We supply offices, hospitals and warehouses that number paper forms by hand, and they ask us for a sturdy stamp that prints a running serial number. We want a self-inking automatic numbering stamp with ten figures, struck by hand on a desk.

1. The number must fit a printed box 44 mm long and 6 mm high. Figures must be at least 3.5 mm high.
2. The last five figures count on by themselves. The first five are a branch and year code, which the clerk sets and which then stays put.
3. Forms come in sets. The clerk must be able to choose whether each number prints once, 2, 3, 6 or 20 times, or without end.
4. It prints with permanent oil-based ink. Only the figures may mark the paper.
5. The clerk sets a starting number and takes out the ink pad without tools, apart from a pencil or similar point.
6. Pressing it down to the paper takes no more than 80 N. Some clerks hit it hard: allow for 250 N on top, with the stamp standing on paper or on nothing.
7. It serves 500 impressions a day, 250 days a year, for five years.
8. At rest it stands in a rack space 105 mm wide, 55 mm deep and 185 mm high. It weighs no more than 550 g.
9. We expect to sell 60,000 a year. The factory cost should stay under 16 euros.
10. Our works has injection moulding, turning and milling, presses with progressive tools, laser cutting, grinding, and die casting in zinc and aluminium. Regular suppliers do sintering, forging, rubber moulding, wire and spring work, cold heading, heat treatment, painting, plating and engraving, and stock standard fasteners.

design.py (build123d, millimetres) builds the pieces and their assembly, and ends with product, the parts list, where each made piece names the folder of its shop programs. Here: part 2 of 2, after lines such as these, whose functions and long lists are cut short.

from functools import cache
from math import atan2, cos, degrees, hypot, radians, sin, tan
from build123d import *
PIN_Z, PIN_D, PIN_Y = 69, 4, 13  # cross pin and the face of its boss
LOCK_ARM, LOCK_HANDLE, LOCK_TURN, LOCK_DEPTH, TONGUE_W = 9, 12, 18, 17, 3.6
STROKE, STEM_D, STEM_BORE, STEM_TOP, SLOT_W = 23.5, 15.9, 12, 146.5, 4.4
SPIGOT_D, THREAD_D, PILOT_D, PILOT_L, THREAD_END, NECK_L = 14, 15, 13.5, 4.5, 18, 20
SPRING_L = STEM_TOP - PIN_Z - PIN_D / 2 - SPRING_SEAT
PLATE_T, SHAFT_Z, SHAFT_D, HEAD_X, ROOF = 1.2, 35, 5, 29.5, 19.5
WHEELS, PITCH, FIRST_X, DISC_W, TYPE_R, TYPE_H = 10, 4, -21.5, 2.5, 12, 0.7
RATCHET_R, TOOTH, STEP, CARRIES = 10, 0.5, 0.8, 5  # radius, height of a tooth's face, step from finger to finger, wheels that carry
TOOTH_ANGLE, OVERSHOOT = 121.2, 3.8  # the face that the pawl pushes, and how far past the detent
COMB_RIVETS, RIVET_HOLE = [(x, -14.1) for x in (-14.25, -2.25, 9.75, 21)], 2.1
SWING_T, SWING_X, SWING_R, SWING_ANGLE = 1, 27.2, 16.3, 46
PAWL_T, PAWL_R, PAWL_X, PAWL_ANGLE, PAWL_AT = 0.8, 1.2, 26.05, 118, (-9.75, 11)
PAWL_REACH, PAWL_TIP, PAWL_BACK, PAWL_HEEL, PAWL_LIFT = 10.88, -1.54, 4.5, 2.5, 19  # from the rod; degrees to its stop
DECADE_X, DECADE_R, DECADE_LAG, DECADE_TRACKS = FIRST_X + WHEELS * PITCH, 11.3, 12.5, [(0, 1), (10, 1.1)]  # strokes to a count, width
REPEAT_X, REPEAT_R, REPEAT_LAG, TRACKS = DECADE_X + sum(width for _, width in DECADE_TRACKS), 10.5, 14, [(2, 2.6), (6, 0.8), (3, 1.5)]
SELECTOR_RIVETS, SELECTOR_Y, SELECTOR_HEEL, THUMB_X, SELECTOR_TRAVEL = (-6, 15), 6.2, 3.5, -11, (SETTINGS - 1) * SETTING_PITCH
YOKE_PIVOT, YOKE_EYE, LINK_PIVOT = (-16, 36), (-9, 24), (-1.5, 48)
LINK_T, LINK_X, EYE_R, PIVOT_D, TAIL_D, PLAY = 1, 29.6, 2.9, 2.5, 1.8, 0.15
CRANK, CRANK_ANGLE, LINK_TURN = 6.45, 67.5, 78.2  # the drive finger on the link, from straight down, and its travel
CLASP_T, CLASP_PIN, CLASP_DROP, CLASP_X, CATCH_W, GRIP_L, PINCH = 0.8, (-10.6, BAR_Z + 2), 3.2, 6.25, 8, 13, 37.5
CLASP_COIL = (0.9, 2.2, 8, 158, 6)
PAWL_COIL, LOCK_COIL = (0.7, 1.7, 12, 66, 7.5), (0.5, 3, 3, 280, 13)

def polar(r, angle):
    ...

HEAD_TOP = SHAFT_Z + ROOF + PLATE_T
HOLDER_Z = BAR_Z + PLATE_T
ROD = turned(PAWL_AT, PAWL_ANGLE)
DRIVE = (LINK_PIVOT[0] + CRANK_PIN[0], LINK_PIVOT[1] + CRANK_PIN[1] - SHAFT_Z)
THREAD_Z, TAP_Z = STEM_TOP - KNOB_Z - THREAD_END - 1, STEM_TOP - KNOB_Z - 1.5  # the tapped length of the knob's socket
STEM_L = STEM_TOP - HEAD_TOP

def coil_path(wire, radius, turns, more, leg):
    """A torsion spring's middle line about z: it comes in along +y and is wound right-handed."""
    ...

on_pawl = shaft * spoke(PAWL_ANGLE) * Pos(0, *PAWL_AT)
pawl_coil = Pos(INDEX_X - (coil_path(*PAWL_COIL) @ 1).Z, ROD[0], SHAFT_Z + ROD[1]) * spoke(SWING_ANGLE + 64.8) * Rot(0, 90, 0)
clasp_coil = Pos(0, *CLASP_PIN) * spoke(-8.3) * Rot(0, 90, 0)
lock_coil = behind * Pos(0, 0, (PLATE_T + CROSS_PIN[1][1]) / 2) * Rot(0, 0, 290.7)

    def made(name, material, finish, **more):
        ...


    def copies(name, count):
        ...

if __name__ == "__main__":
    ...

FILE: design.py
    def hinge(body, on, at, x=0, **more):
        return {"name": body, "type": "hinge", "on": on, "moves": body, "at": [x, *at], "axis": BACKWARD, **more}

    def put(*names, way=None, travel=30):
        return {"put": names, **({"from": list(Vector(way).normalized()), "travel": travel} if way else {})}

    def point(place, at):
        return list((place * Pos(at)).position)

    def impression(clicks):
        """Down, and up again; the pawl takes these wheels along from the clicks given."""
        back = [(20.5, 0.3), (14, 18.6), (10, 30.4), (6, 37.8), (0, 36 + OVERSHOOT)]
        return [{"move": {"stroke": 10}, "seconds": 0.5, "steady": True}, {"move": {"stroke": STROKE, **clicks}, "seconds": 0.7, "steady": True},
                *[{"move": {"stroke": depth, **{name: start + turn for name, start in clicks.items()}}, "seconds": 0.35, "steady": True} for depth, turn in back]]

    LEFT, RIGHT, FRONT, BACK, BELOW, ABOVE = (-1, 0, 0), (1, 0, 0), (0, -1, 0), (0, 1, 0), (0, 0, -1), (0, 0, 1)
    BACKWARD, wheels, outside = LEFT, copies("Number wheel", WHEELS), (0, *polar(1, PAWL_ANGLE))
    comb_rivets = copies("Comb rivet", len(COMB_RIVETS))
    STEEL, WIRE = "steel DC01", "cold-heading steel C10C"
    product = {
        "name": "Automatic numbering stamp, ten wheels",
        "yearly": 60000,
        "pieces": {
            **made("Frame", "zinc", "chrome"),
            **made("Cover", STEEL, "chrome"),
            **made("Label", "PET", "white plastic"),
            **made("Side piece", "ABS", "black plastic"),
            **made("Base", STEEL, "chrome"),
            **made("Knob", "ABS", "black plastic", threads=[{"male": False, "d": THREAD_D, "pitch": 1, "from": [0, 0, THREAD_Z], "to": [0, 0, TAP_Z]}]),
            **made("Knob cap", "ABS", "black plastic"),
            **made("Stem", "mild steel S235", "chrome", set=True, threads=[{"male": True, "d": THREAD_D, "pitch": 1, "from": [0, 0, STEM_L - PILOT_L], "to": [0, 0, STEM_L - THREAD_END]}]),
            **made("Buffer", "rubber NBR", "black rubber"),
            **made("Return spring", "spring steel", "steel"),
            **made("Spring seat", "acetal (POM)", "white plastic"),
            **made("Cross pin", WIRE, "nickel"),
            **made("Lock lever", "steel C45", "blackened steel"),
            **made("Lock spring", "stainless spring steel 301", "stainless steel"),
            **made("Head", "structural steel S355", "nickel"),
            **made("Detent comb", "stainless spring steel 301", "stainless steel", flexible=True),
            **made("Shaft", "stainless steel 420", "stainless steel"),
            **made("Spacer", "acetal (POM)", "black plastic"),
            **made("Number wheel", "zinc", "nickel"),
            **made("Decade wheel", "zinc", "nickel"),
            **made("Repeat wheel", "zinc", "nickel"),
            **made("Swing", STEEL, "nickel"),
            **made("Pawl", "steel C45", "blackened steel"),
            **made("Pawl rod", "stainless steel 304", "stainless steel"),
            **made("Pawl spring", "stainless spring steel 301", "stainless steel"),
            **made("Selector", "steel C45", "blackened steel"),
            **made("Selector rivet", WIRE, "nickel", set=True),
            **made("Link", STEEL, "nickel"),
            **made("Link rivet", WIRE, "nickel", set=True),
            **made("Drive finger", WIRE, "nickel", set=True),
            **made("Yoke", STEEL, "nickel"),
            **made("Yoke pin", WIRE, "nickel"),
            **made("Pad holder", STEEL, "nickel"),
            **made("Pad", "felt", "black felt"),
            **made("Clasp", STEEL, "nickel"),
            **made("Clasp spring", "stainless spring steel 301", "stainless steel"),
            "Cover screw": {"bought": "ISO7045 M2.5x4"},  # both sizes of screw have a thread-locking patch
            "Base screw": {"bought": "ISO7045 M3x8"},
            "Shim": {"bought": "shim ring DIN 988 5 x 10 x 1", "material": "steel", "finish": "steel"},
            "Stack shim": {"bought": "shim ring DIN 988 5 x 10, 0.1 to 0.5 thick to suit", "material": "steel", "finish": "steel"},
            "Comb rivet": {"bought": "RIVET 2x1.6"},
            "Clasp pin": {"bought": "semi-tubular rivet DIN 6791 2 x 14", "material": "steel", "finish": "nickel", "set": True},
        },
        "bodies": {
            "frame": ["Frame-1"],
            "head": ["Head-1", "Stem-1", "Buffer-1", "Knob-1", "Knob cap-1", "Detent comb-1", *comb_rivets, "Shaft-1", *copies("Shim", 2), "Stack shim-1", "Spacer-1", "Link rivet-1", "Link rivet-2"],
            "yoke": ["Yoke-1", "Link rivet-3", "Link rivet-4"],
            "left link": ["Link-1", "Drive finger-1"],
            "right link": ["Link-2", "Drive finger-2"],
            "swing": ["Swing-1", "Pawl rod-1"],
            "pawl": ["Pawl-1", *copies("Selector rivet", 2)],
            "selector": ["Selector-1"],
            **{f"wheel {n}": [copy] for n, copy in enumerate(wheels, 1)},
            "decade wheel": ["Decade wheel-1"],
            "repeat wheel": ["Repeat wheel-1"],
            "holder": ["Pad holder-1", "Pad-1"],
            "clasp": ["Clasp-1", "Clasp pin-1"],
            "lock": ["Lock lever-1"],
        },
        "joins": [
            ["Label-1", "Cover-1", "glue"], ["Knob cap-1", "Knob-1", "glue"], ["Stem-1", "Head-1", "stake"], ["Pad-1", "Pad holder-1", "press"], ["Buffer-1", "Stem-1", "press"],
            *[[copy, "Frame-1", "press"] for copy in (*copies("Yoke pin", 2), "Cross pin-1")],
            *[[copy, "Frame-1", "snap"] for copy in copies("Side piece", 2)],
            *[[copy, sheet, "stake"] for copy, sheet in zip(copies("Link rivet", 4), ("Head-1", "Head-1", "Yoke-1", "Yoke-1"))],
            *[[copy, sheet, "stake"] for copy, sheet in zip(copies("Drive finger", 2), copies("Link", 2))],
            *[[copy, "Pawl-1", "stake"] for copy in copies("Selector rivet", 2)],
        ],
        "joints": [
            {"name": "stroke", "type": "slide", "on": "frame", "moves": "head", "at": [0, 0, HEAD_TOP], "axis": [0, 0, -1], "range": [0, STROKE]},
            hinge("yoke", "frame", YOKE_PIVOT),
            hinge("left link", "head", LINK_PIVOT, x=-LINK_X, range=[0, LINK_TURN]),
            hinge("right link", "head", LINK_PIVOT, x=LINK_X, range=[0, LINK_TURN]),
            hinge("swing", "head", (0, SHAFT_Z)),
            hinge("pawl", "swing", (ROD[0], SHAFT_Z + ROD[1]), range=[-PAWL_LIFT, 19]),
            # The comb lets each wheel turn forward only; the upper five are set with a stylus
            *[hinge(f"wheel {n + 1}", "head", (0, SHAFT_Z), x=FIRST_X + n * PITCH + 1, holds_by=["Detent comb-1", copy]) for n, copy in enumerate(wheels)],
            hinge("decade wheel", "head", (0, SHAFT_Z), x=DECADE_X + 1, holds_by=["Detent comb-1", "Decade wheel-1"]),
            hinge("repeat wheel", "head", (0, SHAFT_Z), x=REPEAT_X + 3, holds_by=["Detent comb-1", "Repeat wheel-1"]),
            {"name": "selector", "type": "slide", "on": "pawl", "moves": "selector", "at": point(on_pawl, (SELECTOR_RIVETS[0], SELECTOR_Y, PAWL_BACK + 1)), "axis": LEFT,
             "range": [0, SELECTOR_TRAVEL], "after": {"pawl": -PAWL_LIFT}, "holds_by": ["Pawl spring-1", "Selector-1"]},
            {"name": "lock", "type": "hinge", "on": "frame", "moves": "lock", "at": [0, PIN_Y, PIN_Z], "axis": [0, 1, 0], "range": [0, LOCK_TURN], "after": {"stroke": LOCK_DEPTH}},
            hinge("clasp", "holder", CLASP_PIN, range=[0, PINCH]),
            {"name": "holder", "type": "slide", "on": "yoke", "moves": "holder", "at": [0, 0, HOLDER_Z], "axis": [0, -1, 0], "range": [0, 14],
             "after": {"stroke": LOCK_DEPTH, "clasp": PINCH}, "comes_out": True, "holds_by": ["Clasp-1", "Yoke-1"]},
        ],
        "stops": [{"joint": joint, "at": at, "between": pair} for joint, at, *pair in [
            ("stroke", 0, "Buffer-1", "Frame-1"), ("stroke", STROKE, "Shaft-1", "Frame-1"), ("lock", 0, "Lock lever-1", "Frame-1"), ("lock", LOCK_TURN, "Lock lever-1", "Frame-1"),
            ("pawl", -PAWL_LIFT, "Pawl-1", "Swing-1"), ("clasp", PINCH, "Clasp-1", "Pad holder-1"), ("holder", 0, "Pad holder-1", "Yoke-1"),
            ("selector", 0, "Selector-1", "Selector rivet-1"), ("selector", SELECTOR_TRAVEL, "Selector-1", "Selector rivet-2")]],
        "loops": [
            {"between": ["left link", "yoke"], "at": [-LINK_X, *YOKE_EYE], "axis": BACKWARD},
            {"between": ["right link", "yoke"], "at": [LINK_X, *YOKE_EYE], "axis": BACKWARD},
            {"between": ["swing", "right link"], "type": "slot", "at": [SWING_X, DRIVE[0], SHAFT_Z + DRIVE[1]], "axis": BACKWARD, "along": [0, *DRIVE]},  # the left finger drives too
        ],
        # On settings other than 1 the pawl also rides, by the selector's feeler, on the decade and repeat wheels
        "followers": [{"joint": "pawl", "between": ["Pawl-1", *wheels[:-CARRIES - 1:-1]], "toward": 1}],
        "plucks": [["Detent comb-1", copy] for copy in (*wheels, "Decade wheel-1", "Repeat wheel-1")],
        "springs": [
            {"copy": "Return spring-1", "from": ["frame", [0, 0, STEM_TOP - SPRING_L]], "to": ["head", [0, 0, STEM_TOP]]},
            {"copy": "Pawl spring-1", "from": ["swing", point(pawl_coil, coil_path(*PAWL_COIL) @ 0)], "to": ["pawl", point(pawl_coil, coil_path(*PAWL_COIL) @ 1)]},
            {"copy": "Lock spring-1", "from": ["frame", point(lock_coil, coil_path(*LOCK_COIL) @ 0)], "to": ["lock", point(lock_coil, coil_path(*LOCK_COIL) @ 1)]},
            {"copy": "Clasp spring-1", "from": ["clasp", point(clasp_coil, coil_path(*CLASP_COIL) @ 0)], "to": ["holder", point(clasp_coil, coil_path(*CLASP_COIL) @ 1)]},
        ],

        "order": [
            {"group": "pawl", "steps": [
                put("Pawl-1"), put("Selector-1", way=outside), put(*copies("Selector rivet", 2), way=outside)]},
            {"group": "wheel stack", "steps": [  # on a dummy shaft
                put("Swing-1"), *[put(copy, way=FRONT) for copy in ("Spacer-1", *wheels, "Decade wheel-1", "Repeat wheel-1", "Stack shim-1")],
                put("@pawl", way=outside), put("Pawl spring-1", way=(0, *polar(1, SWING_ANGLE + 35))), put("Pawl rod-1", way=RIGHT, travel=60)]},
            {"group": "left link", "steps": [put("Link-1"), put("Drive finger-1", way=RIGHT)]},
            {"group": "right link", "steps": [put("Link-2"), put("Drive finger-2", way=LEFT)]},
            {"group": "head", "steps": [
                put("Head-1"), put("Stem-1", way=ABOVE), put("Detent comb-1", way=BELOW), put(*comb_rivets, way=ABOVE), put("Buffer-1", way=ABOVE, travel=100),
                put("@left link", way=LEFT), put("Link rivet-1", way=LEFT), put("@right link", way=RIGHT), put("Link rivet-2", way=RIGHT),
                put("@wheel stack", way=(0, -DRIVE[0], -DRIVE[1]), travel=40), put(*copies("Shim", 2), way=BELOW),
                put("Yoke-1", way=BELOW), put("Link rivet-3", way=LEFT), put("Link rivet-4", way=RIGHT)]},
            {"group": "knob", "steps": [put("Knob-1"), put("Knob cap-1", way=ABOVE)]},
            {"group": "holder", "steps": [put("Pad holder-1"), put("Pad-1", way=ABOVE)]},
            put("Frame-1"), put("@head", way=BELOW, travel=150), put("Shaft-1", way=RIGHT, travel=85), put("Yoke pin-1", way=LEFT), put("Yoke pin-2", way=RIGHT),
            put("Lock lever-1", way=BACK), put("Lock spring-1", way=BACK), put("Cross pin-1", way=BACK),
            put("Spring seat-1", way=ABOVE, travel=80), put("Return spring-1", way=ABOVE, travel=80), put("@knob", way=ABOVE, travel=40),
            put("@holder", way=FRONT), put("Clasp spring-1", way=FRONT), put("Clasp-1", way=BELOW), put("Clasp pin-1", way=RIGHT),
            put("Side piece-1", way=LEFT), put("Side piece-2", way=RIGHT), put("Base-1", way=BELOW), put("Base screw-1", way=LEFT), put("Base screw-2", way=RIGHT),
            put("Cover-1", way=FRONT), put(*copies("Cover screw", 3), way=FRONT), put("Label-1", way=FRONT),
        ],
        "spec": {"size": [91, 46, 167], "grams": 450, "loads": [{"joint": "stroke", "newtons": 250}],
                 "work": [{"drive": "stroke", "by": "hand", "out": "swing", "travel": 44, "newtons": 80}]},
        "show": [*impression({"wheel 10": -OVERSHOOT}), *impression({"wheel 10": 36 - OVERSHOOT, **{f"wheel {WHEELS - k}": 0 for k in range(1, CARRIES)}})],
    }
